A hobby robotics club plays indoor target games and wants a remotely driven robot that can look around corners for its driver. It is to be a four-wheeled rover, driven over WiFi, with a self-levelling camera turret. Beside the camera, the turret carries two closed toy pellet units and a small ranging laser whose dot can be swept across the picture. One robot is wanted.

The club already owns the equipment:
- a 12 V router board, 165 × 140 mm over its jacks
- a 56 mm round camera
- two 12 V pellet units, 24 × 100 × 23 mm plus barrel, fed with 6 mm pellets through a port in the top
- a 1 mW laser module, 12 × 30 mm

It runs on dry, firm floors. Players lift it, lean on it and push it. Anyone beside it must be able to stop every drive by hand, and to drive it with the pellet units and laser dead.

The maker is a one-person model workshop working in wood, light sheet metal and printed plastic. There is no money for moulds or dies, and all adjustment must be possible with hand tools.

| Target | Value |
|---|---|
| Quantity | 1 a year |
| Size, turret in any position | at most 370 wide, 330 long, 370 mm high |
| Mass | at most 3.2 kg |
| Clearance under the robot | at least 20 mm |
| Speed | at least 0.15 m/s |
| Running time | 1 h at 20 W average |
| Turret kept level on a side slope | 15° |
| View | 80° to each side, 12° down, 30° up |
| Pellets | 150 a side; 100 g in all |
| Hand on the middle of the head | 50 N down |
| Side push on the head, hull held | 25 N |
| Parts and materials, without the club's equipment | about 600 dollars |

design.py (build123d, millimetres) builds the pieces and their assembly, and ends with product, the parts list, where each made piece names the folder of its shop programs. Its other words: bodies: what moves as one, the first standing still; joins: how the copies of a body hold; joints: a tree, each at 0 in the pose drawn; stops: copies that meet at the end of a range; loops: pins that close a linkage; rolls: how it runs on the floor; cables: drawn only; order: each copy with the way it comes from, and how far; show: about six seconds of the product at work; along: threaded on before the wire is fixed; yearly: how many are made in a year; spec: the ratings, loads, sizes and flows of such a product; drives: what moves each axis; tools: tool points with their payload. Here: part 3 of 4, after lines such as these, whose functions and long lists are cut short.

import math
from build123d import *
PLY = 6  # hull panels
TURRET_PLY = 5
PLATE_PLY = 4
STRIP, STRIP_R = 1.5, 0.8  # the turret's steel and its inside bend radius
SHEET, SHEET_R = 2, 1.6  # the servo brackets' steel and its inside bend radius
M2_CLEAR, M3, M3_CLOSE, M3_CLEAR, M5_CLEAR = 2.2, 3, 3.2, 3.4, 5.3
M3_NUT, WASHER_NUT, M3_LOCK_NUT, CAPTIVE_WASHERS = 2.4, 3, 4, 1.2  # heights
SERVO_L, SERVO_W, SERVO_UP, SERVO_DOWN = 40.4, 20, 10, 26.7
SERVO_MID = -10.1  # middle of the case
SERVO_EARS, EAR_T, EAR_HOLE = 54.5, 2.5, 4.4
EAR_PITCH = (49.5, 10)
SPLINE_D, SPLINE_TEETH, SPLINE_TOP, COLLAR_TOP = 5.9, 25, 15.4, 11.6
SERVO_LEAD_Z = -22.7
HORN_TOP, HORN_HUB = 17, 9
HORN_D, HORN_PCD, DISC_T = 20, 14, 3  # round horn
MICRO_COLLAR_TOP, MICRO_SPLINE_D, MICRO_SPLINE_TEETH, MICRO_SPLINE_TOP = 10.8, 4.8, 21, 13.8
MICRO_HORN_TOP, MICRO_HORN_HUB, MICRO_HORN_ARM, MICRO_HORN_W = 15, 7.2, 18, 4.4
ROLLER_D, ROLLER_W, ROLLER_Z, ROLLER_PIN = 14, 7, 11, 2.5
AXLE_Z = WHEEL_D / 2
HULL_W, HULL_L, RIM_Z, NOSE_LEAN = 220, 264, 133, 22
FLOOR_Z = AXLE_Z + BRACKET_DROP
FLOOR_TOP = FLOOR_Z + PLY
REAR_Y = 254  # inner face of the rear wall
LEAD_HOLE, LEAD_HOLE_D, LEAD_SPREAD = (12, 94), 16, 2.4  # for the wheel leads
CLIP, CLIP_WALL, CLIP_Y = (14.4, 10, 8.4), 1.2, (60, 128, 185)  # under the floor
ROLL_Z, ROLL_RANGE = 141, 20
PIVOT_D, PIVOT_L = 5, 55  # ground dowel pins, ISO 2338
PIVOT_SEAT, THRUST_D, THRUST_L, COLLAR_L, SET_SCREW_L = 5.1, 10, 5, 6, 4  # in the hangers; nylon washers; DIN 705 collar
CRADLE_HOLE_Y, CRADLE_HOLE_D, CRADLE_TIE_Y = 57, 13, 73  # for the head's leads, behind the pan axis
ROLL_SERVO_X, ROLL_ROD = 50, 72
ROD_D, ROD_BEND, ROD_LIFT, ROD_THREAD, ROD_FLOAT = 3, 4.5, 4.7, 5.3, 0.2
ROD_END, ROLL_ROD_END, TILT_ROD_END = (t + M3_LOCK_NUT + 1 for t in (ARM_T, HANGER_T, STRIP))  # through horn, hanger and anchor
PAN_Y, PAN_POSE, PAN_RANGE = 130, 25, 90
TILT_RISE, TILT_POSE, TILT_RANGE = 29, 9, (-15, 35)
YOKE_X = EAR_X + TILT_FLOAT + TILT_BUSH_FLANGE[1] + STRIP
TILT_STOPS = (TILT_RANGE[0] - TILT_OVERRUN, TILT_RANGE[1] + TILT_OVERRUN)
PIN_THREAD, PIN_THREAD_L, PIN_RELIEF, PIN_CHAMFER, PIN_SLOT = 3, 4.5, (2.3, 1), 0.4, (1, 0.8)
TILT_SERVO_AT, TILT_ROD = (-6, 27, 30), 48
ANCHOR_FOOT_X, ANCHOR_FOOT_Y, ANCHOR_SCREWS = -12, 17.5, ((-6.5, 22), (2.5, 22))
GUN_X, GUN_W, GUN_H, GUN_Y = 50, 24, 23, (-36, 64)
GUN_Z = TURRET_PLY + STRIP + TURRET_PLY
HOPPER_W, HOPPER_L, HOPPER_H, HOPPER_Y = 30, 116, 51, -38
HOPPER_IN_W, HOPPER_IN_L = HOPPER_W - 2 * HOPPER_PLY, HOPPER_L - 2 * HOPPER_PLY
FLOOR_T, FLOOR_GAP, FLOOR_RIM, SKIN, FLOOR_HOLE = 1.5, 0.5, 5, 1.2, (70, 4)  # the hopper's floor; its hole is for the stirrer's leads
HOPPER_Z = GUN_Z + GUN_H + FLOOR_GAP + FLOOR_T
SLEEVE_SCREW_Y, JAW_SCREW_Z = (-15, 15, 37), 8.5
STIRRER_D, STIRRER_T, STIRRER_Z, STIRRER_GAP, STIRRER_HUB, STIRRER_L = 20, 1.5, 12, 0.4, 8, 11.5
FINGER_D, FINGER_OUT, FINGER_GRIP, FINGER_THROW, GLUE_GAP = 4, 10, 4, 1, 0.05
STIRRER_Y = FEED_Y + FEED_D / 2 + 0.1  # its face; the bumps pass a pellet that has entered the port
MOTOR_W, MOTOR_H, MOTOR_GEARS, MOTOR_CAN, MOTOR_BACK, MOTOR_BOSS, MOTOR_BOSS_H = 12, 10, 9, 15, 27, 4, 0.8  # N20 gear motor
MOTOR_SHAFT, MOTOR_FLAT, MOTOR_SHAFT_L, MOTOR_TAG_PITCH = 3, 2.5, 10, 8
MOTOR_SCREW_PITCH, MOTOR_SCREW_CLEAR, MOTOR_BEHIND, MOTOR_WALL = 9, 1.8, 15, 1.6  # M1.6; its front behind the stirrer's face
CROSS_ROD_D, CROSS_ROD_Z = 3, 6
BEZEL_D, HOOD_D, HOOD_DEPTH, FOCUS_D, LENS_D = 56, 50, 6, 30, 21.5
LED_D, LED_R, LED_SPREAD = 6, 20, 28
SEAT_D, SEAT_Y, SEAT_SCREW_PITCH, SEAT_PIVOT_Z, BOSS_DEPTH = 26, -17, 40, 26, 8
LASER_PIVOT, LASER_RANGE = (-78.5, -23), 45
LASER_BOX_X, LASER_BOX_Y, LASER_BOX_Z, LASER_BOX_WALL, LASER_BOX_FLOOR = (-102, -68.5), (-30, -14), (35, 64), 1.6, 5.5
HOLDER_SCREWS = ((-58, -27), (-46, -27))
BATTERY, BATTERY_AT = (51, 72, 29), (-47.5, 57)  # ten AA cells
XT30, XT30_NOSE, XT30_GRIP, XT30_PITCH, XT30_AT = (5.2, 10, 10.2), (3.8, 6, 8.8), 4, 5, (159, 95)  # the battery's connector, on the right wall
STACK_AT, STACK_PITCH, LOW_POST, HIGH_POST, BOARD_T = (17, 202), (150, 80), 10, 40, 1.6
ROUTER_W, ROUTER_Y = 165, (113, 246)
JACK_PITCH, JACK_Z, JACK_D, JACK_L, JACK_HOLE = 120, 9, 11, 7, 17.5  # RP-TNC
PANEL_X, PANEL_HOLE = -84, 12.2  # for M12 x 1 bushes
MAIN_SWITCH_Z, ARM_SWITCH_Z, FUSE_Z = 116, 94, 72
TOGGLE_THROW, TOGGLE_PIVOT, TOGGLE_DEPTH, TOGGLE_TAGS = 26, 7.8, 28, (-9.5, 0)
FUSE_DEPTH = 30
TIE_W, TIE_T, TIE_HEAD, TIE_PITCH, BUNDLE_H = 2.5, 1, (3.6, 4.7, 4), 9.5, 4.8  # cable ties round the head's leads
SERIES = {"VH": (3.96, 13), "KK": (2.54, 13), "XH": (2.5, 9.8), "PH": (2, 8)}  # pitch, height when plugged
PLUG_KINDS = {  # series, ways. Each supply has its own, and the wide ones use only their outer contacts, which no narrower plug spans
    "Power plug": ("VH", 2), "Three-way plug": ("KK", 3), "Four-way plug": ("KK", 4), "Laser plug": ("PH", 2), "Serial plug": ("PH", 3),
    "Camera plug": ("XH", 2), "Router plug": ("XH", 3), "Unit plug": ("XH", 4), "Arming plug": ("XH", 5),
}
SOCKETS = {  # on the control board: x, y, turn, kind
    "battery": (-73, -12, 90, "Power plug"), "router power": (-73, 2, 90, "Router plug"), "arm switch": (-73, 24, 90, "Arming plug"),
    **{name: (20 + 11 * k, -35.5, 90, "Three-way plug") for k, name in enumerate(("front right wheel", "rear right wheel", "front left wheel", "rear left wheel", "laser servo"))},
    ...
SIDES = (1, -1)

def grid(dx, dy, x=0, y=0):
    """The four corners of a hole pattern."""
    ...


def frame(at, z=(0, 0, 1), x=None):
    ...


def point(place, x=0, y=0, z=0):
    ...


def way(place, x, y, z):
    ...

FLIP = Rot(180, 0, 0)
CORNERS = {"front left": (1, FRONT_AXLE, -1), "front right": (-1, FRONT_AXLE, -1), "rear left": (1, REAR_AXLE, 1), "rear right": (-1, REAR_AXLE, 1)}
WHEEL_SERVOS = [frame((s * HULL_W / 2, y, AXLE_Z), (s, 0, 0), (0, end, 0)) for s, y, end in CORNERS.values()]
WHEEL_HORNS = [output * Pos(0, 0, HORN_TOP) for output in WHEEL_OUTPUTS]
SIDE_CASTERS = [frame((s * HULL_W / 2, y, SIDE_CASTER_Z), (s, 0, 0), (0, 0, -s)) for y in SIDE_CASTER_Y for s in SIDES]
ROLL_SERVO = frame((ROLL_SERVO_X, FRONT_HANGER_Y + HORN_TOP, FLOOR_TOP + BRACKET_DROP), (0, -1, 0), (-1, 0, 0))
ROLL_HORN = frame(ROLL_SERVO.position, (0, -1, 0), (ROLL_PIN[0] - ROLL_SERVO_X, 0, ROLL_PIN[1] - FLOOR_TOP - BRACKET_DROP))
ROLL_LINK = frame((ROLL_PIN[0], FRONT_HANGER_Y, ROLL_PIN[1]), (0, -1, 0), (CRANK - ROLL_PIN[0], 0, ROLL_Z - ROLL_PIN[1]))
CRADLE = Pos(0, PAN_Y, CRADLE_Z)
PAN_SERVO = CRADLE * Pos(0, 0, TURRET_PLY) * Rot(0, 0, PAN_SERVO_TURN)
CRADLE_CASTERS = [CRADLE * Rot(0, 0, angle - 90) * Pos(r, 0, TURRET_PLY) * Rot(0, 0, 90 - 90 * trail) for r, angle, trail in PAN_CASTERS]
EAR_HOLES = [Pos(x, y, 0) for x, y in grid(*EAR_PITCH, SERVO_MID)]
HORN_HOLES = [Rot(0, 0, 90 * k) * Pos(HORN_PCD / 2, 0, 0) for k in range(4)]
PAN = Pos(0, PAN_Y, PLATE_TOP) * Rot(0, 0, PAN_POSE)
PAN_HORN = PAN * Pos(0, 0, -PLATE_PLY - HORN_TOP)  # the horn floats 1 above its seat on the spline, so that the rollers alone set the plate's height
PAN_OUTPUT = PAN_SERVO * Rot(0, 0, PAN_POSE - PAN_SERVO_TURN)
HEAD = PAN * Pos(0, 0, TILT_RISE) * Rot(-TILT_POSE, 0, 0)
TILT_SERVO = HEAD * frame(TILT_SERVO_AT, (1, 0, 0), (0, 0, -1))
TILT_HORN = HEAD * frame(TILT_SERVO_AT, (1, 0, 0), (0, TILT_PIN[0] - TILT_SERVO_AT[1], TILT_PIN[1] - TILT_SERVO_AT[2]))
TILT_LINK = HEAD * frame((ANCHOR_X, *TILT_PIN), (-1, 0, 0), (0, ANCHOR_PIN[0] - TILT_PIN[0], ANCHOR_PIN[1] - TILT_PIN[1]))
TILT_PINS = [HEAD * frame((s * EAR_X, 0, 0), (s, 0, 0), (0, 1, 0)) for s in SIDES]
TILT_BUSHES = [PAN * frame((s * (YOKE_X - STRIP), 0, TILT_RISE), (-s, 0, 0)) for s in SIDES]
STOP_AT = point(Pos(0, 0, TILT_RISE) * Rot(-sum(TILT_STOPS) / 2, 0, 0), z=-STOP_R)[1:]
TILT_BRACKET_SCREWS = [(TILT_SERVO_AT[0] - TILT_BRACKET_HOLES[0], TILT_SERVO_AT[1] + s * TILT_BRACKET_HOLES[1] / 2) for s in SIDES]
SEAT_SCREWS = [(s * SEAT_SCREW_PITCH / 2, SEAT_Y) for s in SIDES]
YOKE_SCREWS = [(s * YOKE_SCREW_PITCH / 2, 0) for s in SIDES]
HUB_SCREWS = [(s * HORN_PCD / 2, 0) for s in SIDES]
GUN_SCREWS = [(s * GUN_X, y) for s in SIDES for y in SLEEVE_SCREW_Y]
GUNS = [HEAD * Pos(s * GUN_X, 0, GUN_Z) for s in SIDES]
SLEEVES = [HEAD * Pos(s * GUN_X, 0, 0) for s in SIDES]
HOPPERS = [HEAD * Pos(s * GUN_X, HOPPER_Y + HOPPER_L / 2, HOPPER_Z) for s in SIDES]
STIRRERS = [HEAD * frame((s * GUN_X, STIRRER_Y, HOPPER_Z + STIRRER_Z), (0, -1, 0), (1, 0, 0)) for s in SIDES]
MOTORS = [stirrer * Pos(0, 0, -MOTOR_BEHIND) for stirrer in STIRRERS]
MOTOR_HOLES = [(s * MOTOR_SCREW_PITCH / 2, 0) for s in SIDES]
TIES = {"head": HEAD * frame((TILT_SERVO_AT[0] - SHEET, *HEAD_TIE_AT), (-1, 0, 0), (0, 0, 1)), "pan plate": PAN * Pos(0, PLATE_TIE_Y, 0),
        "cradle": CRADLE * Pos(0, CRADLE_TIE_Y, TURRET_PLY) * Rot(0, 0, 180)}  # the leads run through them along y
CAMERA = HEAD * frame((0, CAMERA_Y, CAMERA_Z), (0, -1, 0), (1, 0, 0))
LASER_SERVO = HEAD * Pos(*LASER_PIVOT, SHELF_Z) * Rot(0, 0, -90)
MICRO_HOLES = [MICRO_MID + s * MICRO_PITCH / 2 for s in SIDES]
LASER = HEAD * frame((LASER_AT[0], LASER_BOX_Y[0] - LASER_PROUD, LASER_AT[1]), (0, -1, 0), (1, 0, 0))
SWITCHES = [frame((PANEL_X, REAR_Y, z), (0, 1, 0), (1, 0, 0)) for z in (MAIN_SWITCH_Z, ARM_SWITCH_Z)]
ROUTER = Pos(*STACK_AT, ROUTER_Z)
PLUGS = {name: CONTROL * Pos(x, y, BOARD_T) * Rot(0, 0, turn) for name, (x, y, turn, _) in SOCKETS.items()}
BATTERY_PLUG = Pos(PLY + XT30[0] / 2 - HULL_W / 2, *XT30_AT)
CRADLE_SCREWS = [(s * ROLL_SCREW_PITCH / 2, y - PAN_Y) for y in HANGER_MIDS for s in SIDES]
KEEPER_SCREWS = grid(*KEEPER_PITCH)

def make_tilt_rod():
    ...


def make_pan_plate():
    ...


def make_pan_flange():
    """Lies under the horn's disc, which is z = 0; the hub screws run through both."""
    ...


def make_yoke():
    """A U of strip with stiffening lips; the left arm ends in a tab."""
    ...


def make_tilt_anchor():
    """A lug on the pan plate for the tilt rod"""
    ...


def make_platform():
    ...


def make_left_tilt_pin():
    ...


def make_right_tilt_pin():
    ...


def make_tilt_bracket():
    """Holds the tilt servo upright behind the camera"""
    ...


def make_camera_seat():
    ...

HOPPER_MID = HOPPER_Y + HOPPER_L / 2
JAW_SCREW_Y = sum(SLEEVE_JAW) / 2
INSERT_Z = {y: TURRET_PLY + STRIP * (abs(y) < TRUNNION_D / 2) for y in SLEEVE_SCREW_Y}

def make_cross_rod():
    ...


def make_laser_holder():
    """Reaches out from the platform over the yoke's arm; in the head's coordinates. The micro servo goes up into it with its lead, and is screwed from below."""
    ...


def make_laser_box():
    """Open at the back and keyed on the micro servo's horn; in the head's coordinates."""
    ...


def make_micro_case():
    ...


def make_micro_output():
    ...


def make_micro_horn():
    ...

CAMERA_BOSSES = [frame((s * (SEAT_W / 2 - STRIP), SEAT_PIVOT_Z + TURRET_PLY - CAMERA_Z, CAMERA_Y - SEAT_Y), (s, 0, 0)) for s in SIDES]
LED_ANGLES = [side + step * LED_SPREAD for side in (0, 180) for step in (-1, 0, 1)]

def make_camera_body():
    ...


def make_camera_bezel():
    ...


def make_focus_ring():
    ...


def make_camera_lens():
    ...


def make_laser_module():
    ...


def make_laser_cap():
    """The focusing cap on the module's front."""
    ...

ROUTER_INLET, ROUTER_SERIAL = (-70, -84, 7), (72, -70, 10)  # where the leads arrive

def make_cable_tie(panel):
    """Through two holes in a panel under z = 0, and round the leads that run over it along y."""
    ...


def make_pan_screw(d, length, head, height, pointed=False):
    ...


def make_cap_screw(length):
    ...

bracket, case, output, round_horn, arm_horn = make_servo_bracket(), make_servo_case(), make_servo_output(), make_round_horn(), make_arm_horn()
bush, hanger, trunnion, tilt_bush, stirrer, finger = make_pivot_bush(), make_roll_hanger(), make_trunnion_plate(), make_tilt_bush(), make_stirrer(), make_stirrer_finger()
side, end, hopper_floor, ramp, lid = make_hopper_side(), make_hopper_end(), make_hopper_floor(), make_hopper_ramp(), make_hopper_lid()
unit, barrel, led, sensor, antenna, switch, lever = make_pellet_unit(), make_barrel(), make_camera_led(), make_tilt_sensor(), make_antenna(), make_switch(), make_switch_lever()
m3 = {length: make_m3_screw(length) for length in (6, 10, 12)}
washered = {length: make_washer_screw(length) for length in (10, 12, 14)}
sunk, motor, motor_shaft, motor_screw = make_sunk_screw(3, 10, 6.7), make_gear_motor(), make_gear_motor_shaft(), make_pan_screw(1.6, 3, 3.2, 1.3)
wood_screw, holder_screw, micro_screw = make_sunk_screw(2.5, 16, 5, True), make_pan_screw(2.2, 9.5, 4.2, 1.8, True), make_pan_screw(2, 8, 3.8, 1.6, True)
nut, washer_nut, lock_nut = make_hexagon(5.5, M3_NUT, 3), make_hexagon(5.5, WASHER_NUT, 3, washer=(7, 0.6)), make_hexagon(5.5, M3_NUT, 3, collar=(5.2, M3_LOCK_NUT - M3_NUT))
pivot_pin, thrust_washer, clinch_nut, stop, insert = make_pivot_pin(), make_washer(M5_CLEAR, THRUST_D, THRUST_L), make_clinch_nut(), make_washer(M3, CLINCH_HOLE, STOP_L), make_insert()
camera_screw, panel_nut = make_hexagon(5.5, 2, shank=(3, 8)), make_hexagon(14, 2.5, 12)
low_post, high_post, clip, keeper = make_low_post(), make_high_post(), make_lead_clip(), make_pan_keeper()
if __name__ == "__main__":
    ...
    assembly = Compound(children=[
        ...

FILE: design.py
        *[CRADLE * Pos(x, y, TURRET_PLY) * wood_screw for x, y in CRADLE_SCREWS],  # Cradle screw
        PAN_SERVO * case,  # Pan servo-1
        PAN_OUTPUT * output,  # Pan servo output-1
        PAN_HORN * round_horn,  # Pan servo horn-1
        PAN_HORN * Pos(0, 0, HORN_TOP - DISC_T) * make_pan_flange(),  # Pan flange-1
        *[CRADLE * Pos(0, 0, TURRET_PLY) * Rot(0, 0, turn) * keeper for turn in (0, 180)],  # Pan keeper
        *[CRADLE * Pos(x, y, TURRET_PLY + STRIP) * m3[10] for x, y in KEEPER_SCREWS],  # Keeper screw
        *[CRADLE * Pos(x, y, 0) * FLIP * washer_nut for x, y in KEEPER_SCREWS],  # Keeper nut
        *[PAN_SERVO * hole * Pos(0, 0, EAR_T) * washered[14] for hole in EAR_HOLES],  # Pan servo screw
        *[PAN_SERVO * hole * Pos(0, 0, -TURRET_PLY) * FLIP * washer_nut for hole in EAR_HOLES],  # Pan servo nut
        PAN * Pos(0, 0, -PLATE_PLY) * make_pan_plate(),  # Pan plate-1
        PAN * make_yoke(),  # Yoke-1
        *[place * tilt_bush for place in TILT_BUSHES],  # Tilt bush
        *[PAN * frame((s * YOKE_X, *STOP_AT), (-s, 0, 0)) * stop for s in SIDES],  # Tilt stop
        PAN * make_tilt_anchor(),  # Tilt anchor-1
        *[PAN * Pos(x, y, STRIP) * m3[10] for x, y in (*YOKE_SCREWS, *ANCHOR_SCREWS)],  # Plate screw
        *[PAN * Pos(x, y, -PLATE_PLY) * FLIP * washer_nut for x, y in (*YOKE_SCREWS, *ANCHOR_SCREWS)],  # Plate nut
        *[PAN * Pos(x, y, STRIP) * washered[12] for x, y in HUB_SCREWS],  # Hub screw
        PAN * Pos(0, 0, STRIP) * Rot(0, 0, 90) * nut,  # Centre nut-1
        PAN * Pos(0, 0, STRIP + M3_NUT) * make_cap_screw(14),  # Centre bolt-1
        HEAD * make_platform(),  # Platform-1
        *[HEAD * Rot(0, 0, turn) * trunnion for turn in (0, 180)],  # Trunnion plate
        TILT_PINS[0] * make_left_tilt_pin(),  # Left tilt pin-1
        TILT_PINS[1] * make_right_tilt_pin(),  # Right tilt pin-1
        *[place * Pos(0, 0, -STRIP) * FLIP * clinch_nut for place in TILT_PINS],  # Pin nut
        HEAD * Pos(*TILT_SERVO_AT[:2], TURRET_PLY) * Rot(0, 0, 180) * make_tilt_bracket(),  # Tilt bracket-1
        TILT_SERVO * case,  # Tilt servo-1
        TILT_HORN * output,  # Tilt servo output-1
        TILT_HORN * arm_horn,  # Tilt servo horn-1
        TILT_LINK * make_tilt_rod(),  # Tilt rod-1
        HEAD * Pos(0, SEAT_Y, TURRET_PLY) * make_camera_seat(),  # Camera seat-1
        *[HEAD * Pos(x, y, 0) * FLIP * sunk for x, y in SEAT_SCREWS + TILT_BRACKET_SCREWS],  # Platform screw
        *[HEAD * Pos(x, y, TURRET_PLY + t) * washer_nut for screws, t in ((SEAT_SCREWS, STRIP), (TILT_BRACKET_SCREWS, SHEET)) for x, y in screws],  # Platform nut
        CAMERA * make_camera_body(),  # Camera body-1
        CAMERA * make_camera_bezel(),  # Camera bezel-1
        CAMERA * make_focus_ring(),  # Focus ring-1
        CAMERA * make_camera_lens(),  # Camera lens-1
        *[CAMERA * Rot(0, 0, angle) * Pos(LED_R, 0, -HOOD_DEPTH) * led for angle in LED_ANGLES],  # Camera LED
        *[CAMERA * boss * Pos(0, 0, STRIP) * camera_screw for boss in CAMERA_BOSSES],  # Camera screw
        *[place * unit for place in GUNS],  # Pellet unit
        *[place * barrel for place in GUNS],  # Barrel
        *[HEAD * Pos(x, y, 0) * FLIP * m3[10] for x, y in GUN_SCREWS],  # Unit screw
        *[HEAD * Pos(x, y, INSERT_Z[y]) * FLIP * insert for x, y in GUN_SCREWS],  # Unit insert
        *[place * frame((s * HOPPER_W / 2, JAW_SCREW_Y, JAW_SCREW_Z), (s, 0, 0)) * holder_screw for place, s in zip(SLEEVES, SIDES)],  # Jaw screw
        *[place * hopper_floor for place in SLEEVES],  # Hopper floor
        *[place * frame((s * HOPPER_IN_W / 2, 0, HOPPER_H / 2), (s, 0, 0), (0, 0, 1)) * side for place in HOPPERS for s in SIDES],  # Hopper side
        *[place * frame((0, s * HOPPER_IN_L / 2, HOPPER_H / 2), (0, s, 0), (1, 0, 0)) * end for place in HOPPERS for s in SIDES],  # Hopper end
        *[place * Pos(0, 0, HOPPER_Z) * ramp for place in SLEEVES],  # Hopper ramp
        *[place * motor for place in MOTORS],  # Stirrer motor
        *[place * motor_shaft for place in MOTORS],  # Stirrer motor shaft
        *[place * Pos(x, y, MOTOR_WALL) * motor_screw for place in MOTORS for x, y in MOTOR_HOLES],  # Stirrer motor screw
        *[place * stirrer for place in STIRRERS],  # Stirrer
        *[place * Pos(FINGER_THROW, 0, -FINGER_GRIP) * finger for place in STIRRERS],  # Stirrer finger
        *[place * Pos(0, 0, HOPPER_H) * Rot(0, 0, turn) * lid for place, turn in zip(HOPPERS, (0, 180))],  # Hopper lid
        HEAD * Pos(0, HOPPER_MID, HOPPER_Z + HOPPER_H + CROSS_ROD_Z) * make_cross_rod(),  # Cross rod-1
        HEAD * make_laser_holder(),  # Laser holder-1
        *[HEAD * Pos(x, y, 0) * FLIP * holder_screw for x, y in HOLDER_SCREWS],  # Holder screw
        LASER_SERVO * make_micro_case(),  # Laser servo-1
        LASER_SERVO * make_micro_output(),  # Laser servo output-1
        LASER_SERVO * make_micro_horn(),  # Laser servo horn-1
        *[LASER_SERVO * Pos(x, 0, 0) * FLIP * micro_screw for x in MICRO_HOLES],  # Laser servo screw
        HEAD * make_laser_box(),  # Laser box-1
        HEAD * Pos(*LASER_PIVOT, LASER_BOX_Z[0] + LASER_BOX_FLOOR) * make_pan_screw(2, 6, 4, 1.6),  # Laser box screw-1
        LASER * make_laser_module(),  # Laser-1
        LASER * make_laser_cap(),  # Laser cap-1
        TIES["head"] * make_cable_tie(SHEET),  # Head tie-1
        TIES["pan plate"] * make_cable_tie(PLATE_PLY),  # Plate tie-1
        TIES["cradle"] * make_cable_tie(TURRET_PLY),  # Cradle tie-1
    ])


def copies(name, first, last=None):
    """Copies 1 to first, or first to last."""
    return [f"{name}-{k}" for k in (range(first, last + 1) if last else range(1, first + 1))]


def made(name, material, finish, **more):
    return {name: {"folder": name.lower().replace(" ", "_"), "material": material, "finish": finish, **more}}


def thread(male, d, pitch, start, end):
    return {"male": male, "d": d, "pitch": pitch, "from": list(start), "to": list(end)}


def servo_pieces(name, bought, grams, horn_threads=()):
    return {
        name: {"bought": bought, "material": "pa6, glass-filled", "finish": "black plastic", "grams": grams},
        f"{name} output": {"bought": bought, "material": "brass", "finish": "brass", "grams": 1.2, "threads": [thread(False, 3, 0.5, (0, 0, SPLINE_TOP), (0, 0, SERVO_UP + 0.1))]},
        f"{name} horn": {"bought": ROUND_HORN if horn_threads else ARM_HORN, "material": "aluminium", "finish": "#262322 anodised aluminium", "grams": 2.2, "threads": list(horn_threads)},
    }


def standard(size, finish, *names):
    return {name: {"bought": size, "finish": finish} for name in names}


def washer_screws(length, *names):
    return {name: {"bought": f"socket cap screw M3 x {length} with captive spring and flat washer", "material": "steel", "finish": DARK_STEEL, "grams": round(0.65 + 0.045 * length, 2),
                   "threads": [thread(True, 3, 0.5, (0, 0, 0), (0, 0, CAPTIVE_WASHERS - length))]} for name in names}


BLACK, GREY, DARK_STEEL = "#1c1917 paint", "#3b3733 paint", "blackened steel"
ROUND_HORN_THREADS = [thread(False, 3, 0.5, point(hole, z=HORN_TOP), point(hole, z=HORN_TOP - DISC_T)) for hole in HORN_HOLES]
CASTER = "miniature fixed castor, nylon roller 14 x 7, plate 27 x 17, 5 kg"
ROUND_HORN, ARM_HORN = "disc horn for 25-tooth spline, 20 mm, 4 x M3 on 14", "arm horn for 25-tooth spline, hole 3.1 at 22"
TURRET_SERVO = "hobby servo standard 45 g, ball bearing, 190 deg, 0.63 N m at 6 V, 1.2 A"
MICRO_SERVO = "hobby servo micro 9 g, plastic gears, 0.15 N m"
CAMERA_UNIT = "wireless colour camera 8 V 0.2 A, 54 mm, with six LEDs and microphone"
PELLET_UNIT = "closed toy airsoft pellet unit, electric 12 V 0.8 A, under 0.08 J"
GEAR_MOTOR = "micro metal gear motor N20, 12 V, 300 rpm"
LASER_UNIT = "laser module 650 nm 1 mW, 12 x 30, with driver, 5 V 30 mA"
ANTENNA = "2.4 GHz whip antenna with RP-TNC elbow"
TOGGLE = "short-lever panel switch, 12 mm bush, single pole, 10 A"
PLUG_RATINGS = {"VH": (10, 0.6), "KK": (4, 0.3), "XH": (3, 0.25), "PH": (2, 0.15)}  # amperes, and grams a way
WASHER_NUT_PIECE = {"bought": "lock nut M3 with captive toothed washer", "material": "steel", "finish": "zinc steel", "grams": 0.45, "threads": [thread(False, 3, 0.5, (0, 0, 0), (0, 0, WASHER_NUT))]}
ROD_THREADS = {length: [thread(True, ROD_D, 0.5, (0, 0, ROD_THREAD - ROD_END), (0, 0, -ROD_END)), thread(True, ROD_D, 0.5, (length, 0, ROD_THREAD - far), (length, 0, -far))]
               for length, far in ((ROLL_ROD, ROLL_ROD_END), (TILT_ROD, TILT_ROD_END))}
PIN_THREADS = [thread(True, PIN_THREAD, 0.5, (0, 0, -PIN_RELIEF[1]), (0, 0, -PIN_THREAD_L))]

PIECES = {
    **made("Floor", "plywood", "plywood"), **made("Left wall", "plywood", BLACK), **made("Right wall", "plywood", BLACK), **made("Rear wall", "plywood", BLACK),
    **made("Nose plate", "plywood", BLACK), **made("Deck", "plywood", BLACK), **made("Pivot block", "beech", BLACK), **made("Pivot bush", "brass C360", "brass"),
    **made("Servo bracket", "mild steel S235", BLACK, threads=[thread(False, M3, 0.5, (x, y, 0), (x, y, -SHEET)) for x, y in grid(*EAR_PITCH)]),
    **made("Wheel", "PA12", "#181616 plastic"), **made("Tread", "rubber", "#2a2927 rubber"), **made("Tread band", "rubber", "#2a2927 rubber"),
    **made("Control board", "FR4", "#8a5a34 plastic"), **made("Roll hanger", "beech", BLACK), **made("Cradle", "plywood", BLACK),
    **made("Roll rod", "steel C45", DARK_STEEL, threads=ROD_THREADS[ROLL_ROD]), **made("Tilt rod", "steel C45", DARK_STEEL, threads=ROD_THREADS[TILT_ROD]),
    **made("Pan plate", "plywood", BLACK), **made("Yoke", "steel DC01", BLACK), **made("Tilt anchor", "steel DC01", BLACK), **made("Platform", "plywood", "#54392a paint"),
    **made("Trunnion plate", "steel DC01", BLACK),
    **made("Pan flange", "steel DC01", DARK_STEEL, threads=[thread(False, M3, 0.5, (x, y, 0), (x, y, -STRIP)) for x, y in HUB_SCREWS]), **made("Pan keeper", "steel DC01", BLACK),
    **made("Left tilt pin", "stainless steel 303", "stainless steel", threads=PIN_THREADS), **made("Right tilt pin", "stainless steel 303", "stainless steel", threads=PIN_THREADS),
    **made("Tilt bracket", "mild steel S235", BLACK), **made("Camera seat", "steel DC01", "#33261d paint"),
    **made("Hopper floor", "PA12", "#181616 plastic"), **made("Hopper side", "plywood", GREY), **made("Hopper end", "plywood", GREY), **made("Hopper ramp", "PA12", "white plastic"), **made("Stirrer", "PA12", "white plastic"),
    **made("Hopper lid", "plywood", GREY), **made("Cross rod", "beech", "beech"), **made("Laser holder", "PA12", "#181616 plastic"), **made("Laser box", "PA12", "white plastic"),

    **servo_pieces("Wheel servo", "hobby servo standard 42 g, turns on and on, 0.6 N m at 6 V, 1 A", 40.8, ROUND_HORN_THREADS),
    **servo_pieces("Roll servo", "hobby servo standard 60 g, digital, 180 deg, 2 N m", 58.8),
    **servo_pieces("Pan servo", TURRET_SERVO, 44, ROUND_HORN_THREADS), **servo_pieces("Tilt servo", TURRET_SERVO, 44),
    "Laser servo": {"bought": MICRO_SERVO, "material": "pa6, glass-filled", "finish": "black plastic", "grams": 8.3},
    "Laser servo output": {"bought": MICRO_SERVO, "material": "brass", "finish": "brass", "grams": 0.7, "threads": [thread(False, 2, 0.4, (0, 0, MICRO_SPLINE_TOP), (0, 0, MICRO_COLLAR_TOP - 1.5))]},
    "Laser servo horn": {"bought": "single arm horn for 21-tooth spline, 18 mm", "material": "pom", "finish": "white plastic", "grams": 0.4},
    "Caster fork": {"bought": CASTER, "material": "steel", "finish": "zinc steel", "grams": 7},
    "Caster roller": {"bought": CASTER, "material": "pa6", "finish": "white plastic", "grams": 1.2},
    "Black caster fork": {"bought": f"{CASTER}, black", "material": "steel", "finish": DARK_STEEL, "grams": 7},
    "Black caster roller": {"bought": f"{CASTER}, black", "material": "pa6", "finish": "black plastic", "grams": 1.2},
    "Camera body": {"bought": CAMERA_UNIT, "material": "abs", "finish": "black plastic", "grams": 55,
                    "threads": [thread(False, 3, 0.5, point(boss), point(boss, z=-BOSS_DEPTH)) for boss in CAMERA_BOSSES]},
    "Camera bezel": {"bought": CAMERA_UNIT, "material": "aluminium", "finish": "aluminium", "grams": 2},
    "Focus ring": {"bought": CAMERA_UNIT, "material": "aluminium", "finish": "aluminium", "grams": 5},
    "Camera lens": {"bought": CAMERA_UNIT, "material": "glass", "finish": "#1e1414 plastic", "grams": 0.3},
    "Camera LED": {"bought": CAMERA_UNIT, "material": "epoxy", "finish": "#4a4240 plastic", "grams": 0.15},
    "Pellet unit": {"bought": PELLET_UNIT, "material": "abs", "finish": "black plastic", "grams": 85},
    "Stirrer motor": {"bought": GEAR_MOTOR, "material": "steel", "finish": "zinc steel", "grams": 8.5, "threads": [thread(False, 1.6, 0.35, (x, y, 0), (x, y, -1.5)) for x, y in MOTOR_HOLES]},
    "Stirrer motor shaft": {"bought": GEAR_MOTOR, "material": "steel", "finish": "steel", "grams": 1.5},
    "Stirrer finger": {"bought": "nitrile rubber cord 4 mm, 70 Shore A, 14 long", "material": "rubber", "finish": "black rubber", "grams": 0.2},
    "Barrel": {"bought": PELLET_UNIT, "material": "aluminium", "finish": "aluminium", "grams": 4},
    "Laser": {"bought": LASER_UNIT, "material": "brass", "finish": "nickel plated", "grams": 10},
    "Laser cap": {"bought": LASER_UNIT, "material": "abs", "finish": "black plastic", "grams": 0.3},
    "Tilt sensor": {"bought": "three-axis accelerometer board of a game controller, 3.3 V, on foam tape", "material": "FR4", "finish": "green plastic", "grams": 4},
    "Router": {"bought": "wireless router board 12 V 0.5 A, 165 x 140, with serial header and two RP-TNC jacks", "material": "FR4", "finish": "#1d3324 plastic", "grams": 170,
               "threads": [thread(True, JACK_D, 0.9, (s * JACK_PITCH / 2, ROUTER_Y[1] - STACK_AT[1], JACK_Z), (s * JACK_PITCH / 2, ROUTER_Y[1] - STACK_AT[1] + JACK_L, JACK_Z)) for s in SIDES]},
    "Antenna": {"bought": ANTENNA, "material": "tpe", "finish": "black plastic", "grams": 8},
    "Antenna plug": {"bought": ANTENNA, "material": "brass", "finish": "nickel plated", "grams": 10, "threads": [thread(False, JACK_D, 0.9, (0, 0, 0), (0, JACK_L, 0))]},
    "Battery": {"bought": "NiMH battery pack 12 V 2 Ah, ten AA cells, with thermal cut-out and leads", "material": "steel", "finish": "#2d5f9a plastic", "grams": 280},
    "Battery plug": {"bought": "XT30 connector, female half, 15 A", "material": "pa6", "finish": "yellow plastic", "grams": 1},
    "Battery socket": {"bought": "XT30 connector, male half, 15 A", "material": "pa6", "finish": "yellow plastic", "grams": 1},
    "Grommet": {"bought": "rubber grommet for a 16 mm hole, 16 x 12, 6 mm panel", "material": "rubber", "finish": "black rubber", "grams": 1.2},
    "Lead clip": {"bought": "self-adhesive cable clip, opening 12 x 6", "material": "pa6", "finish": "black plastic", "grams": 0.6},
    "Battery strap": {"bought": "hook-and-loop strap 20 x 250", "material": "fabric", "finish": "black fabric", "grams": 4},
    "Switch": {"bought": TOGGLE, "material": "brass", "finish": "nickel plated", "grams": 19, "threads": [thread(True, 12, 1, (0, 0, 0.5), (0, 0, 12))]},
    "Switch lever": {"bought": TOGGLE, "material": "brass", "finish": "chrome", "grams": 3.5},
    "Fuse holder": {"bought": "panel fuse holder M12 with fuse 5 x 20, 8 A", "material": "bakelite", "finish": "black plastic", "grams": 7, "threads": [thread(True, 12, 1, (0, 0, 0), (0, 0, -12))]},
    **{kind: {"bought": f"keyed {series} header and crimp plug, {SERIES[series][0]:g} mm, {ways}-way, {PLUG_RATINGS[series][0]} A", "material": "pa6",
              "finish": "black plastic" if kind == "Three-way plug" else "white plastic", "grams": round(PLUG_RATINGS[series][1] * ways, 1)} for kind, (series, ways) in PLUG_KINDS.items()},
    "DC plug": {"bought": "angled DC plug 5.5 x 2.1 on a two-core lead, 2 A", "material": "pvc", "finish": "black plastic", "grams": 4},
    **{name: {"bought": "cable tie 2.5 x 100, nylon, 80 N", "material": "pa66", "finish": "black plastic", "grams": 0.3, "flexible": True} for name in ("Head tie", "Plate tie", "Cradle tie")},
    "Tilt bush": {"bought": "flanged plain bush 6 x 8 x 4, flange 12, plastic", "material": "filled pa6 with solid lubricant", "finish": "dark grey plastic", "grams": 0.22},
    "Thrust washer": {"bought": "round spacer M5 x 5, bore 5.3, outside 10, nylon", "material": "pa6", "finish": "black plastic", "grams": 0.32},
    "Collar": {"bought": "set collar DIN 705 A, 5 x 10 x 6, steel", "material": "steel", "finish": "zinc steel", "grams": 2.6,
               "threads": [thread(False, M3, 0.5, (THRUST_D / 2, 0, COLLAR_L / 2), (PIVOT_D / 2, 0, COLLAR_L / 2))]},
    **{name: WASHER_NUT_PIECE for name in ("Bracket nut", "Caster nut", "Pan servo nut", "Keeper nut", "Plate nut", "Platform nut")},
    **washer_screws(10, "Ear screw"), **washer_screws(12, "Wheel screw", "Hub screw"), **washer_screws(14, "Pan servo screw"),
    **standard("ISO7045 M3x10", DARK_STEEL, "Plate screw", "Caster screw", "Keeper screw"), **standard("ISO7045 M3x12", DARK_STEEL, "Bracket screw"),
    **standard("ISO10642 M3x10", DARK_STEEL, "Platform screw"), **standard("WOOD 2.5x16", DARK_STEEL, "Block screw", "Cradle screw"),
    **standard("TAPPING 2.2x9.5", DARK_STEEL, "Holder screw", "Jaw screw"), **standard("TAPPING 2x8", DARK_STEEL, "Laser servo screw"),
    **standard("ISO4032 M3", "zinc steel", "Ear nut", "Centre nut"), **standard("ISO10511 M3", DARK_STEEL, "Rod nut"),
    **standard("ISO2338 5x55", "steel", "Pivot pin"), **standard("CLINCH M3", "zinc steel", "Pin nut"), **standard("STANDOFF M3x5", DARK_STEEL, "Tilt stop"), **standard("INSERT M3x4", "brass", "Unit insert"),
    # These and the tilt pins have no lock nut or washer, and take a drop of thread locker that is safe on plastics
    "Panel nut": {"bought": "panel nut M12 x 1, 14 across flats", "material": "brass", "finish": "nickel plated", "grams": 1.2, "threads": [thread(False, 12, 1, (0, 0, 0), (0, 0, 2.5))]},
    "Low post": {"bought": "hexagon standoff M3 x 10, female-female, 5.5 across flats, brass", "material": "brass", "finish": "brass", "grams": 1.76,
                 "threads": [thread(False, 3, 0.5, (0, 0, z), (0, 0, LOW_POST / 2)) for z in (0, LOW_POST)]},
    "High post": {"bought": "male-female hexagon standoff M3 x 40 + 6, 5.5 across flats, brass", "material": "brass", "finish": "brass", "grams": 8.91,
                  "threads": [thread(True, 3, 0.5, (0, 0, -0.75), (0, 0, -6)), thread(False, 3, 0.5, (0, 0, HIGH_POST), (0, 0, HIGH_POST - 6))]},
    **standard("ISO7045 M3x6", DARK_STEEL, "Horn screw", "Board screw"), **standard("ISO7045 M2x6", "zinc steel", "Laser box screw"), **standard("ISO4762 M3x14", "zinc steel", "Centre bolt"),
    **standard("ISO4017 M3x8", DARK_STEEL, "Camera screw"), **standard("ISO7045 M3x10", DARK_STEEL, "Unit screw"), **standard("ISO10642 M3x10", DARK_STEEL, "Post screw"),
    **standard("ISO4026 M3x4", DARK_STEEL, "Collar screw"), **standard("ISO7045 M1.6x3", "zinc steel", "Stirrer motor screw"),
}

HOPPER_PANELS = [[f"Hopper floor-{k + 1}", *copies("Hopper side", 2 * k + 1, 2 * k + 2), *copies("Hopper end", 2 * k + 1, 2 * k + 2), f"Hopper ramp-{k + 1}"] for k in range(2)]
CAMERA_PARTS = ["Camera body-1", "Camera bezel-1", "Focus ring-1", "Camera lens-1", *copies("Camera LED", 6)]
FORKS, ROLLERS = ([*copies(f"Caster {part}", 5), *copies(f"Black caster {part}", 3)] for part in ("fork", "roller"))
PLUG_COPIES = [name for kind in PLUG_KINDS for name in copies(kind, sum(socket[3] == kind for socket in SOCKETS.values()))]
STIRRER_SIDES = ("left stirrer", "right stirrer")

BODIES = {
    "hull": ["Floor-1"],
    **{f"{corner} wheel": [f"{name}-{k}" for name in ("Wheel servo output", "Wheel servo horn", "Horn screw", "Wheel", "Tread", "Tread band")] + copies("Wheel screw", 4 * k - 3, 4 * k)
       for k, corner in enumerate(CORNERS, 1)},
    **{f"roller {k}": [roller] for k, roller in enumerate(ROLLERS, 1)},
    "main switch": ["Switch lever-1"], "arm switch": ["Switch lever-2"],
    "cradle": ["Cradle-1", *copies("Cradle screw", 4), *copies("Roll hanger", 2), *copies("Pivot pin", 2), *copies("Thrust washer", 2), "Collar-1", "Collar screw-1", "Pan servo-1",
               *copies("Pan servo screw", 4), *copies("Pan servo nut", 4), *FORKS[4:], *copies("Caster screw", 9, 16), *copies("Caster nut", 9, 16), "Cradle tie-1",
               *copies("Pan keeper", 2), *copies("Keeper screw", 4), *copies("Keeper nut", 4)],
    "roll horn": ["Roll servo output-1", "Roll servo horn-1", "Horn screw-5"],
    "roll rod": ["Roll rod-1", *copies("Rod nut", 2)],
    "pan plate": ["Pan servo output-1", "Pan servo horn-1", "Pan flange-1", "Pan plate-1", "Yoke-1", *copies("Tilt bush", 2), *copies("Tilt stop", 2), "Tilt anchor-1", *copies("Plate screw", 4), *copies("Plate nut", 4),
                  *copies("Hub screw", 2), "Centre nut-1", "Centre bolt-1", "Plate tie-1"],
    "head": ["Platform-1", *copies("Trunnion plate", 2), "Left tilt pin-1", "Right tilt pin-1", *copies("Pin nut", 2), "Tilt bracket-1", "Tilt servo-1", "Head tie-1",
             *copies("Ear screw", 21, 24), *copies("Ear nut", 4), "Camera seat-1", *copies("Platform screw", 4), *copies("Platform nut", 4), *CAMERA_PARTS, *copies("Camera screw", 2),
             *copies("Pellet unit", 2), *copies("Barrel", 2), *copies("Unit screw", 6), *copies("Unit insert", 6), *copies("Jaw screw", 2), *HOPPER_PANELS[0], *HOPPER_PANELS[1],
             *copies("Stirrer motor", 2), *copies("Stirrer motor screw", 4), "Laser holder-1", *copies("Holder screw", 2), "Laser servo-1", *copies("Laser servo screw", 2), "Tilt sensor-2"],
    **{name: [f"{part}-{k}" for part in ("Stirrer motor shaft", "Stirrer", "Stirrer finger")] for k, name in enumerate(STIRRER_SIDES, 1)},
    "tilt horn": ["Tilt servo output-1", "Tilt servo horn-1", "Horn screw-6"],
    "tilt rod": ["Tilt rod-1", *copies("Rod nut", 3, 4)],
    "laser": ["Laser servo output-1", "Laser servo horn-1", "Laser box-1", "Laser box screw-1", "Laser-1", "Laser cap-1"],
    "lids": [*copies("Hopper lid", 2), "Cross rod-1"],
}

GLUED = [
    *[(wall, other) for wall in ("Left wall-1", "Right wall-1") for other in ("Floor-1", "Rear wall-1", "Deck-1", "Nose plate-1")],
    ("Rear wall-1", "Floor-1"), ("Nose plate-1", "Floor-1"), ("Nose plate-1", "Deck-1"), ("Pivot block-1", "Deck-1"), ("Pivot bush-1", "Pivot block-1"), ("Pivot bush-2", "Rear wall-1"),
    *[(f"{outer}-{k}", f"{inner}-{k}") for k in range(1, 5) for outer, inner in (("Tread", "Wheel"), ("Tread band", "Tread"))],
    *[pair for floor, left, right, back, front, slope in HOPPER_PANELS for wall in (left, right) for pair in ((wall, floor), (wall, back), (wall, front), (wall, slope))],
    *[(f"{inner}-{k}", f"{outer}-{k}") for k in (1, 2) for inner, outer in (("Pivot pin", "Roll hanger"), ("Stirrer motor shaft", "Stirrer"), ("Stirrer finger", "Stirrer"))],
    ("Cross rod-1", "Hopper lid-1"), ("Cross rod-1", "Hopper lid-2"), ("Laser-1", "Laser box-1"), ("Battery socket-1", "Right wall-1"), ("Pan flange-1", "Pan servo horn-1"),
    ("Tilt sensor-1", "Floor-1"), ("Tilt sensor-2", "Platform-1"), *[(name, "Floor-1") for name in copies("Lead clip", len(CLIP_Y))],  # stuck by their own foam tape
]
PRESSED = [
    *[(f"{inner}-{k}", outer) for k in (1, 2) for inner, outer in (("Tilt bush", "Yoke-1"), ("Tilt stop", "Yoke-1"), ("Pin nut", f"Trunnion plate-{k}"))],  # posts and nuts clinch into the strip
    *[(name, f"Hopper floor-{1 + (x < 0)}") for name, (x, _) in zip(copies("Unit insert", 6), GUN_SCREWS)],  # set hot
    ("Battery plug-1", "Battery socket-1"), ("DC plug-1", "Router-1"),  # their sprung contacts hold them, and a hand pulls them out
]

TIED = {"Head tie-1": "Tilt bracket-1", "Plate tie-1": "Pan plate-1", "Cradle tie-1": "Cradle-1"}


def hinge(name, on, moves, place, axis=(0, 0, 1), at=(0, 0, 0), **more):
    return {"name": name, "type": "hinge", "on": on, "moves": moves, "at": point(place, *at), "axis": way(place, *axis), **more}


JOINTS = [
    *[hinge(f"{corner} wheel", "hull", f"{corner} wheel", Pos(horn.position), (1, 0, 0)) for corner, horn in zip(CORNERS, WHEEL_HORNS)],
    # Roll, pan and sweep have the controller's ranges; tilt has stops just beyond the controller's
    hinge("cradle roll", "hull", "cradle", Pos(0, PAN_Y, ROLL_Z), (0, 1, 0), range=[-ROLL_RANGE, ROLL_RANGE]),
    hinge("pan", "cradle", "pan plate", PAN, range=[-PAN_RANGE - PAN_POSE, PAN_RANGE - PAN_POSE]),
    hinge("tilt", "pan plate", "head", HEAD, (-1, 0, 0), range=[limit - TILT_POSE for limit in TILT_STOPS]),
    hinge("laser sweep", "head", "laser", LASER_SERVO, at=(0, 0, MICRO_HORN_TOP), range=[0, LASER_RANGE]),
    *[hinge(name, "head", name, place) for name, place in zip(STIRRER_SIDES, MOTORS)],
    hinge("roll horn", "hull", "roll horn", ROLL_HORN, at=(0, 0, HORN_TOP)),
    hinge("roll rod", "roll horn", "roll rod", ROLL_LINK),
    hinge("tilt horn", "head", "tilt horn", TILT_HORN, at=(0, 0, HORN_TOP)),
    hinge("tilt rod", "tilt horn", "tilt rod", TILT_LINK),
    # The rollers idle: the pan plate turns four, and a wheel's rim turns its own once a bump has closed the gap
    *[hinge(f"roller {k}", "hull" if k < 5 else "cradle", f"roller {k}", caster, (1, 0, 0), (0, 0, ROLLER_Z)) for k, caster in enumerate(SIDE_CASTERS + CRADLE_CASTERS, 1)],
    *[hinge(name, "hull", name, place, (0, 1, 0), (0, 0, TOGGLE_PIVOT), range=[0, TOGGLE_THROW], holds_by=[f"Switch lever-{k}", f"Switch-{k}"])
      for k, (name, place) in enumerate(zip(("main switch", "arm switch"), SWITCHES), 1)],
    {"name": "lids", "type": "slide", "on": "head", "moves": "lids", "at": point(HEAD, 0, HOPPER_MID, HOPPER_Z + HOPPER_H), "axis": way(HEAD, 0, 0, 1), "range": [0, 30], "loose": True},
]


WHEEL_STALL, ROLL_STALL, TURRET_STALL, MICRO_STALL = 0.6, 1.76, 0.63, 0.15  # N m at the servos' horns, at 6 V; the roll servo's 2 N m are at 6.8 V
ROLL_RATIOS, TILT_RATIOS = (1.2, 1.6), (1.75, 2.9)  # the least and the greatest, from horn to joint


def drive(joint, servo, copy, stall, seconds, ratios=(1, 1)):
    """A servo is rated at a third of its stall torque; seconds is its time for 60 degrees."""
    least, greatest = ratios
    return {"joint": joint, "by": [f"{servo}-{copy}", f"{servo} output-{copy}"], "rated": round(stall * least / 3, 2), "peak": round(stall * least, 2), "speed": round(60 / seconds / greatest)}


def put(names, direction=(0, 0, 1), travel=30, place=Location()):
    return {"put": [names] if isinstance(names, str) else names, "from": way(place, *direction), "travel": travel}


def led_in(names, *moves, place=Location()):
    return {"put": [names] if isinstance(names, str) else names, "path": [way(place, *move) for move in moves]}


def group(name, *steps):
    return {"group": name, "steps": list(steps)}


def servo_steps(servo, copy, bracket, first_ear, place):
    """A servo into its bracket, then its ear screws."""
    return [{"put": [bracket]}, put([f"{servo}-{copy}", f"{servo} output-{copy}"], travel=40, place=place), put(copies("Ear screw", first_ear, first_ear + 3), travel=15, place=place)]


def horn_steps(servo, copy, screw, place):
    return [put(f"{servo} horn-{copy}", travel=10, place=place), put(f"Horn screw-{screw}", travel=10, place=place)]


def caster_steps(*numbers):
    places = [(k, (SIDE_CASTERS + CRADLE_CASTERS)[k - 1]) for k in numbers]
    return [step for k, place in places for step in (
        put([FORKS[k - 1], ROLLERS[k - 1]], place=place), put(copies("Caster screw", 2 * k - 1, 2 * k), place=place), put(copies("Caster nut", 2 * k - 1, 2 * k), BELOW, 10, place))]


def hopper_steps(k):
    floor, left, right, back, front, slope = HOPPER_PANELS[k - 1]
    return [group(f"hopper {k}", {"put": [floor]}, put(copies("Unit insert", 3 * k - 2, 3 * k), BELOW, 10, HEAD),
                  group(f"feed {k}", {"put": [slope]}, put([f"Stirrer motor-{k}", f"Stirrer motor shaft-{k}"], BEHIND, 80, HEAD), put(copies("Stirrer motor screw", 2 * k - 1, 2 * k), FRONT, place=HEAD),
                        put(f"Stirrer-{k}", FRONT, 20, HEAD), put(f"Stirrer finger-{k}", FRONT, 10, HEAD)),
                  put(f"@feed {k}", place=HEAD), put(left, LEFT, place=HEAD), put(right, RIGHT, place=HEAD), put(back, BEHIND, place=HEAD), put(front, FRONT, place=HEAD)),
            put(f"@hopper {k}", travel=70, place=HEAD)]


ABOVE, BELOW, FRONT, BEHIND, LEFT, RIGHT = (0, 0, 1), (0, 0, -1), (0, -1, 0), (0, 1, 0), (1, 0, 0), (-1, 0, 0)
ORDER = [
    # Each nut goes on while it lies in the open: the drives go onto the bare floor, the casters onto the loose walls, and the nose closes the hull last
    {"put": ["Floor-1"]}, put(copies("Post screw", 4), BELOW), put(copies("Low post", 4)),
    *[step for k, place in enumerate(WHEEL_SERVOS, 1) for step in (
        group(f"drive {k}", *servo_steps("Wheel servo", k, f"Servo bracket-{k}", 4 * k - 3, place), *horn_steps("Wheel servo", k, k, place)), put(f"@drive {k}", BELOW, 40))],
    put(copies("Bracket screw", 8), BELOW, 40), put(copies("Bracket nut", 8)), put("Grommet-1", BELOW, 15), put(copies("Lead clip", len(CLIP_Y)), BELOW), put("Tilt sensor-1"),
    group("right wall", {"put": ["Right wall-1"]}, *caster_steps(2, 4), put("Battery socket-1", LEFT)), put("@right wall", RIGHT),
    group("rear wall", {"put": ["Rear wall-1"]}, put("Pivot bush-2", FRONT), *[step for k in (1, 2) for step in (put([f"Switch-{k}", f"Switch lever-{k}"], FRONT, 40), put(f"Panel nut-{k}", BEHIND))],
          put("Fuse holder-1", BEHIND, 40), put("Panel nut-3", FRONT)), put("@rear wall", travel=100),
    group("left wall", {"put": ["Left wall-1"]}, *caster_steps(1, 3)), put("@left wall", LEFT),
    group("deck", {"put": ["Deck-1"]}, put("Pivot block-1"), put(copies("Block screw", 2), BELOW), put("Pivot bush-1", BEHIND)), put("@deck"),
    group("front hanger", {"put": ["Roll hanger-1"]}, put("Pivot pin-1", FRONT), put("Thrust washer-1", FRONT, 45), put("Roll rod-1", FRONT, 20), put("Rod nut-2", BEHIND, 10),
          put("Roll servo horn-1", BEHIND, 15), put("Rod nut-1", BEHIND, 10)),
    led_in("@front hanger", (0, 38, 0), (0, 0, 90)),
    group("roll drive", *servo_steps("Roll servo", 1, "Servo bracket-5", 17, ROLL_SERVO)), led_in("@roll drive", (0, 20, 0), (0, 0, 100)),
    put(copies("Bracket screw", 9, 10), travel=90), put(copies("Bracket nut", 9, 10), BELOW, 10), put("Horn screw-5", FRONT, 70), put("Nose plate-1", FRONT, 50),
    group("router", {"put": ["Router-1"]}, put("DC plug-1", FRONT, 15)), led_in("@router", (0, 0, 45), (0, -8, 0), (0, 0, 45)),
    *[put([f"Antenna-{k}", f"Antenna plug-{k}"], BEHIND) for k in (1, 2)], put(copies("High post", 4), travel=80),
    group("board", {"put": ["Control board-1"]}, put(PLUG_COPIES, travel=15)), led_in("@board", (0, 0, 5), (0, -10, 0), (0, 0, 50)), put(copies("Board screw", 4), travel=40),
    *[step for k, place in enumerate(WHEEL_HORNS, 1) for step in (
        group(f"wheel {k}", {"put": [f"Wheel-{k}"]}, {"put": [f"Tread-{k}"], "in_place": "wound"}, {"put": [f"Tread band-{k}"], "in_place": "wound"}),
        put(f"@wheel {k}", place=place), put(copies("Wheel screw", 4 * k - 3, 4 * k), travel=45, place=place))],
    group("rear hanger", {"put": ["Roll hanger-2"]}, put("Pivot pin-2", BEHIND), put("Collar-1", BEHIND), put("Collar screw-1", travel=10), put("Thrust washer-2", BEHIND)),
    led_in("@rear hanger", (0, -18, 0), (0, 0, 30)),
    group("cradle", {"put": ["Cradle-1"]}, put(["Pan servo-1", "Pan servo output-1"], travel=40), put(copies("Pan servo screw", 4)), put(copies("Pan servo nut", 4), BELOW),
          group("pan horn", {"put": ["Pan servo horn-1"]}, put("Pan flange-1", BELOW, 10)), put("@pan horn"),
          put("Pan keeper-1", LEFT), put("Pan keeper-2", RIGHT), put(copies("Keeper screw", 4)), put(copies("Keeper nut", 4), BELOW), *caster_steps(5, 6, 7, 8)),
    put("@cradle", travel=40), put(copies("Cradle screw", 4)),
    group("yoke", {"put": ["Yoke-1"]}, put("Tilt stop-1", LEFT, 10, PAN), put("Tilt stop-2", RIGHT, 10, PAN), put("Tilt bush-1", RIGHT, 10, PAN), put("Tilt bush-2", LEFT, 10, PAN)),
    group("pan plate", {"put": ["Pan plate-1"]}, put("@yoke"), put("Tilt anchor-1"), put(copies("Plate screw", 4), travel=40), put(copies("Plate nut", 4), BELOW)),
    put("@pan plate"), put(copies("Hub screw", 2)),
    # The centre bolt is run down until the plate has no lift on its rollers
    group("centre bolt", {"put": ["Centre bolt-1"]}, put("Centre nut-1", BELOW, 20)), put("@centre bolt"),
    group("head", {"put": ["Platform-1"]}, put(copies("Platform screw", 4), BELOW, place=HEAD), put("Camera seat-1", place=HEAD), put("Tilt bracket-1", place=HEAD),
          put(copies("Platform nut", 4), travel=40, place=HEAD), put(["Tilt servo-1", "Tilt servo output-1"], travel=40, place=TILT_SERVO),
          put(copies("Ear screw", 21, 24), travel=15, place=TILT_SERVO), put(copies("Ear nut", 4), BELOW, 10, TILT_SERVO), *horn_steps("Tilt servo", 1, 6, TILT_SERVO),
          put(CAMERA_PARTS, FRONT, 50, HEAD), put("Camera screw-1", LEFT, place=HEAD), put("Camera screw-2", RIGHT, place=HEAD), put("Tilt sensor-2", BEHIND, 45, HEAD),
          group("laser", {"put": ["Laser holder-1"]}, put(["Laser servo-1", "Laser servo output-1"], BELOW, 35, HEAD), put(copies("Laser servo screw", 2), BELOW, place=HEAD),
                put("Laser servo horn-1", place=HEAD), put("Laser box-1", place=HEAD), put("Laser box screw-1", travel=35, place=HEAD), put(["Laser-1", "Laser cap-1"], FRONT, 35, HEAD)),
          *[step for k, place in enumerate(TILT_PINS, 1) for step in (
              group(f"trunnion {k}", {"put": [f"Trunnion plate-{k}"]}, put(f"Pin nut-{k}", BELOW, 10, place)), put(f"@trunnion {k}", place=place))],
          *hopper_steps(1), *hopper_steps(2), put(copies("Unit screw", 6), BELOW, place=HEAD), put("@laser", RIGHT, 40, HEAD), put(copies("Holder screw", 2), BELOW, place=HEAD)),
    put("@head", travel=40), put("Left tilt pin-1", LEFT, 15, HEAD), put("Right tilt pin-1", RIGHT, 20, HEAD),
    led_in("Tilt rod-1", (-8, 0, 0), (0, 60, 0), place=PAN), put(copies("Rod nut", 3, 4), LEFT, 8, HEAD),
    *[put([f"Pellet unit-{k}", f"Barrel-{k}"], FRONT, 110, HEAD) for k in (1, 2)], put("Jaw screw-1", LEFT, 15, HEAD), put("Jaw screw-2", RIGHT, 15, HEAD),
    # The leads are laid and plugged in as their units go in, and the battery comes last
    *[{"put": [name], "in_place": "tied"} for name in TIED],
    group("lids", {"put": ["Cross rod-1"]}, put("Hopper lid-1", LEFT, place=HEAD), put("Hopper lid-2", RIGHT, place=HEAD)), put("@lids", place=HEAD),
    led_in("Battery-1", (0, 0, 10), (0, 8, 15), (-24, 28, 0), (0, 0, 55.5), (-90, 0, 0)), {"put": ["Battery strap-1"], "in_place": "tied"}, led_in("Battery plug-1", (0, -8, 0), (10, 0, 0), (0, 0, 60)),
]


def lead(d, colours, *legs):
    """Cores side by side through legs of (body, frame, stops...). A stop is x, y, z and, where they matter, the heading there and the way that the cores lie."""
    stops = [(body, Vector(point(place, *stop[:3])), *[Vector(way(place, *v)) for v in stop[3:]]) for body, place, *run in legs for stop in run]
    cores = [{"d": d, "finish": f"{colour} plastic", "through": []} for colour in colours]
    last = stops[0][2]
    across = last.cross(Vector(1, 0, 0) if abs(last.Z) > 0.9 else Vector(0, 0, 1)).normalized()
    for k, (body, at, *given) in enumerate(stops):
        heading = (given[0] if given else (at - stops[k - 1][1]).normalized() + (stops[k + 1][1] - at).normalized()).normalized()
        across, last = across - (last + heading) * (across.dot(heading) / (1 + last.dot(heading))), heading
        if given[1:]:
            across = given[1] * math.copysign(1, across.dot(given[1]))
        for n, core in enumerate(cores):
            core["through"].append([body, [round(v, 2) for v in at + across * d * (n - (len(cores) - 1) / 2)], [round(v, 3) for v in heading]])
    return cores


def in_hull(*stops):
    return ("hull", Location(), *stops)


def into(socket, heading, r=8, pin=0):
    """An arch down into a plug on the control board; pin is 1 or -1 for its first or last contact."""
    series, ways = PLUG_KINDS[SOCKETS[socket][3]]
    pitch, height = SERIES[series]
    x, y, z = point(PLUGS[socket], pin * pitch * (ways - 1) / 2, 0, height)
    return in_hull((x - heading[0] * r, y - heading[1] * r, z + r, heading), (x, y, z, BELOW))


def from_servo(body, place):
    return (body, place, (SERVO_MID + SERVO_L / 2, 0, SERVO_LEAD_Z, LEFT))


def wheel_lead(corner):
    """Through the clips under the floor to the grommet, then up to the board."""
    side, y, end = CORNERS[corner]
    x, out, tucked = side * (HULL_W / 2 + SERVO_LEAD_Z), y + end * (SERVO_MID + SERVO_L / 2), FLOOR_Z - 3.5
    u, v = LEAD_HOLE[0] + LEAD_SPREAD * side, LEAD_HOLE[1] + LEAD_SPREAD * end
    clips = [(u, at, FLOOR_Z - CLIP[2] / 2, (0, -end, 0)) for at in reversed(CLIP_Y) if (at - v) * end > 0]
    plug = PLUGS[f"{corner} wheel"].position
    return lead(CORE, SERVO_CORES if side < 0 else ("white", RED, "white"), from_servo("hull", WHEEL_SERVOS[list(CORNERS).index(corner)]),
                in_hull((x - 7.5 * side, out + 7.5 * end, AXLE_Z + 3.5), (x - 18 * side, out - 3 * end, tucked, (-side, -2 * end, 0)), *clips, (u, v + 7 * end, FLOOR_Z - 8, (0, -end, 0)),
                        (u, v, FLOOR_Z - 1, ABOVE), (u, v, FLOOR_TOP + 12, ABOVE), (plug.X - 4, 124, 108), (plug.X, 142, 124)),
                into(f"{corner} wheel", BEHIND))


def harness(name, hangs_at, through_cradle=True):
    """A head lead from its tie on the head, in a loop for the tilt to the tie on the pan plate, in a loop for the pan to the tie on the cradle, and down through that at the roll axis.
    The tilt loop is 85 long or more, between ties that come 74 apart; the pan loop 160 or more, between ties that come 103 apart."""
    u, w = BUNDLE[name]
    held = (u, 0, w, BEHIND, LEFT)
    tilt_loop = ("pan plate", PAN, ((hangs_at - 11) / 2, 74 + w, 35), (hangs_at, 61 + w, 19), (0.6 * hangs_at + 0.4 * u, 46 + w, 9 + w / 2, BELOW), (u + 0.1 * hangs_at, 55, w + 1.2))
    pan_loop = [(body, Pos(x, y, z) * Rot(0, 0, turn), held) for body, x, y, z, turn in PAN_LOOP]
    y = CRADLE_HOLE_Y + BUNDLE_H / 2 - w
    down = [("cradle", CRADLE, (-u, CRADLE_HOLE_Y + CRADLE_HOLE_D / 2, TURRET_PLY + w, FRONT, LEFT), *[(-u, y, z, BELOW, LEFT) for z in (TURRET_PLY - 4, -3)]), ("hull", CRADLE, (12, y, -17 - u, LEFT))]
    return [("head", TIES["head"], held), tilt_loop, ("pan plate", TIES["pan plate"], held), *pan_loop, ("cradle", TIES["cradle"], held), *down * through_cradle]


def unit_leads(side, *onward):
    """A pellet unit's pair, and the one that runs on from its tags to its hopper's stirrer."""
    x, tags, motor_end = side * GUN_X, GUN_Z + GUN_H / 2, STIRRER_Y + MOTOR_BEHIND + MOTOR_BACK
    stirrer = [lead(FINE_CORE, [colour], ("head", HEAD, (x + s * CORE / 2, GUN_Y[1], tags, BEHIND), (x + s * FINE_CORE / 2, FLOOR_HOLE[0], HOPPER_Z - FLOOR_T - 3, ABOVE),
                                          (x + s * FINE_CORE / 2, FLOOR_HOLE[0], HOPPER_Z + 2, ABOVE), (x + s * MOTOR_TAG_PITCH / 2, motor_end, HOPPER_Z + STIRRER_Z, FRONT))) for s, colour in zip(SIDES, PAIR)]
    return [lead(CORE, PAIR, ("head", HEAD, (x, GUN_Y[1], tags, BEHIND), (x - side * 8, GUN_Y[1] + 7, tags, (-side, 0, 0))), *onward), *stirrer]


POWER_WIRE, CORE, FINE_CORE, MICRO_CORE, COAX = 2.4, 1.3, 1, 0.8, 1.8  # 1, 0.34, 0.14 and 0.08 mm2, RG178
RED = "#c8372b"
PAIR, SERVO_CORES, RIBBON = (RED, "black"), ("#5a3524", RED, "#e8962e"), ("#8d8d8d", "white", "#d9b62e", RED)
BATTERY_END = (BATTERY_AT[1] + BATTERY[1] / 2, FLOOR_TOP + BATTERY[2] / 2)
PLUS_IN, MINUS_IN, PLUS_OUT, MINUS_OUT = (point(BATTERY_PLUG, 0, y, s * XT30_PITCH / 2) for y in (-XT30_GRIP, XT30[1]) for s in (-1, 1))
FUSE_Y, TAG_Y = REAR_Y + PLY - FUSE_DEPTH, REAR_Y - TOGGLE_DEPTH
INLET, SERIAL = point(ROUTER, *ROUTER_INLET), point(ROUTER, *ROUTER_SERIAL)

BUNDLE = {"tilt servo": (2.1, 0.7), "head sensor": (-2.1, 0.7), "right pellet unit": (-2.8, 2.1), "laser": (0, 2.1), "left pellet unit": (2.8, 2.1), "laser servo": (-2.4, 3.6), "camera": (2, 3.8)}  # in a tie
PAN_LOOP = [("pan plate", -41, 214, 164, 27), ("cradle", -47, 246, 157, -12), ("cradle", -23, 266, 156, -90), ("cradle", 0, 243, 153, 180)]  # x, y, z, heading

# Rails. The NiMH pack gives 12 V; the control board makes the others from it.
#   12 V, through XT30, 8 A fuse and main switch to the "battery" plug. Router (0.5 A) on "router power", behind a 1.1 A resettable fuse; a coaxial lead runs from its radio to each antenna.
#   Armed 12 V, behind a 2 A resettable fuse and the arm switch, which cuts it: pellet units (0.8 A each), each on a MOSFET with its own pair.
#     Each stirrer's motor (0.06 A, 0.2 A at stall) is wired across its unit, and turns while that fires.
#   Armed 5 V: laser (30 mA), on a MOSFET with its own pair.
#   6 V A, step-down, 5 A: four wheel servos (1 A each at stall) and the laser servo (0.7 A).
#   6 V B, step-down, 5 A: roll (2.3 A), pan and tilt servos (1.2 A each). Each servo's plug has a resettable fuse to suit its lead.
#   8 V, 0.2 A: camera, which sends its video by radio. 5 V: both controllers. 3.3 V: both tilt sensors, whose buses have level shifters.
# Each servo holds its own motor bridge, the turret's four also a potentiometer, and takes supply and pulse on one three-core lead: the drive controller pulses
# the wheels, the turret controller the other four. Each controller reads one tilt sensor on its own two-wire bus, and both listen to the router's serial lead.
# The main switch cuts every drive, and is the stop. There is no brake, encoder or fan. Levelling, ranging and the stop on a lost link are firmware, which is not given here.
LEADS = [
    lead(POWER_WIRE, [RED], in_hull((-69, *BATTERY_END, BEHIND), (*PLUS_IN, BEHIND))),
    lead(POWER_WIRE, ["black"], in_hull((-65, *BATTERY_END, BEHIND), (*MINUS_IN, BEHIND))),
    lead(POWER_WIRE, [RED], in_hull((*PLUS_OUT, BEHIND), (PANEL_X - 12, 196, FUSE_Z + 2), (PANEL_X - 3, FUSE_Y, FUSE_Z, BEHIND))),
    lead(POWER_WIRE, [RED], in_hull((PANEL_X + 3, FUSE_Y, FUSE_Z, FRONT), (PANEL_X - 12, 200, ARM_SWITCH_Z, ABOVE), (PANEL_X + TOGGLE_TAGS[0], TAG_Y, MAIN_SWITCH_Z, BEHIND))),
    lead(POWER_WIRE, [RED], in_hull((PANEL_X, TAG_Y, MAIN_SWITCH_Z, FRONT), (PANEL_X + 1, 205, 126)), into("battery", LEFT, 12, 1)),
    lead(POWER_WIRE, ["black"], in_hull((*MINUS_OUT, BEHIND), (-98, 186, 113, ABOVE)), into("battery", LEFT, 12, -1)),
    *[lead(CORE, [RED], in_hull((PANEL_X + tag, TAG_Y, ARM_SWITCH_Z, FRONT), (PANEL_X + 13 + 3 * pin, 214 + 2 * pin, 106, ABOVE)), into("arm switch", LEFT, 8, pin))
      for tag, pin in zip(TOGGLE_TAGS, (-1, 1))],
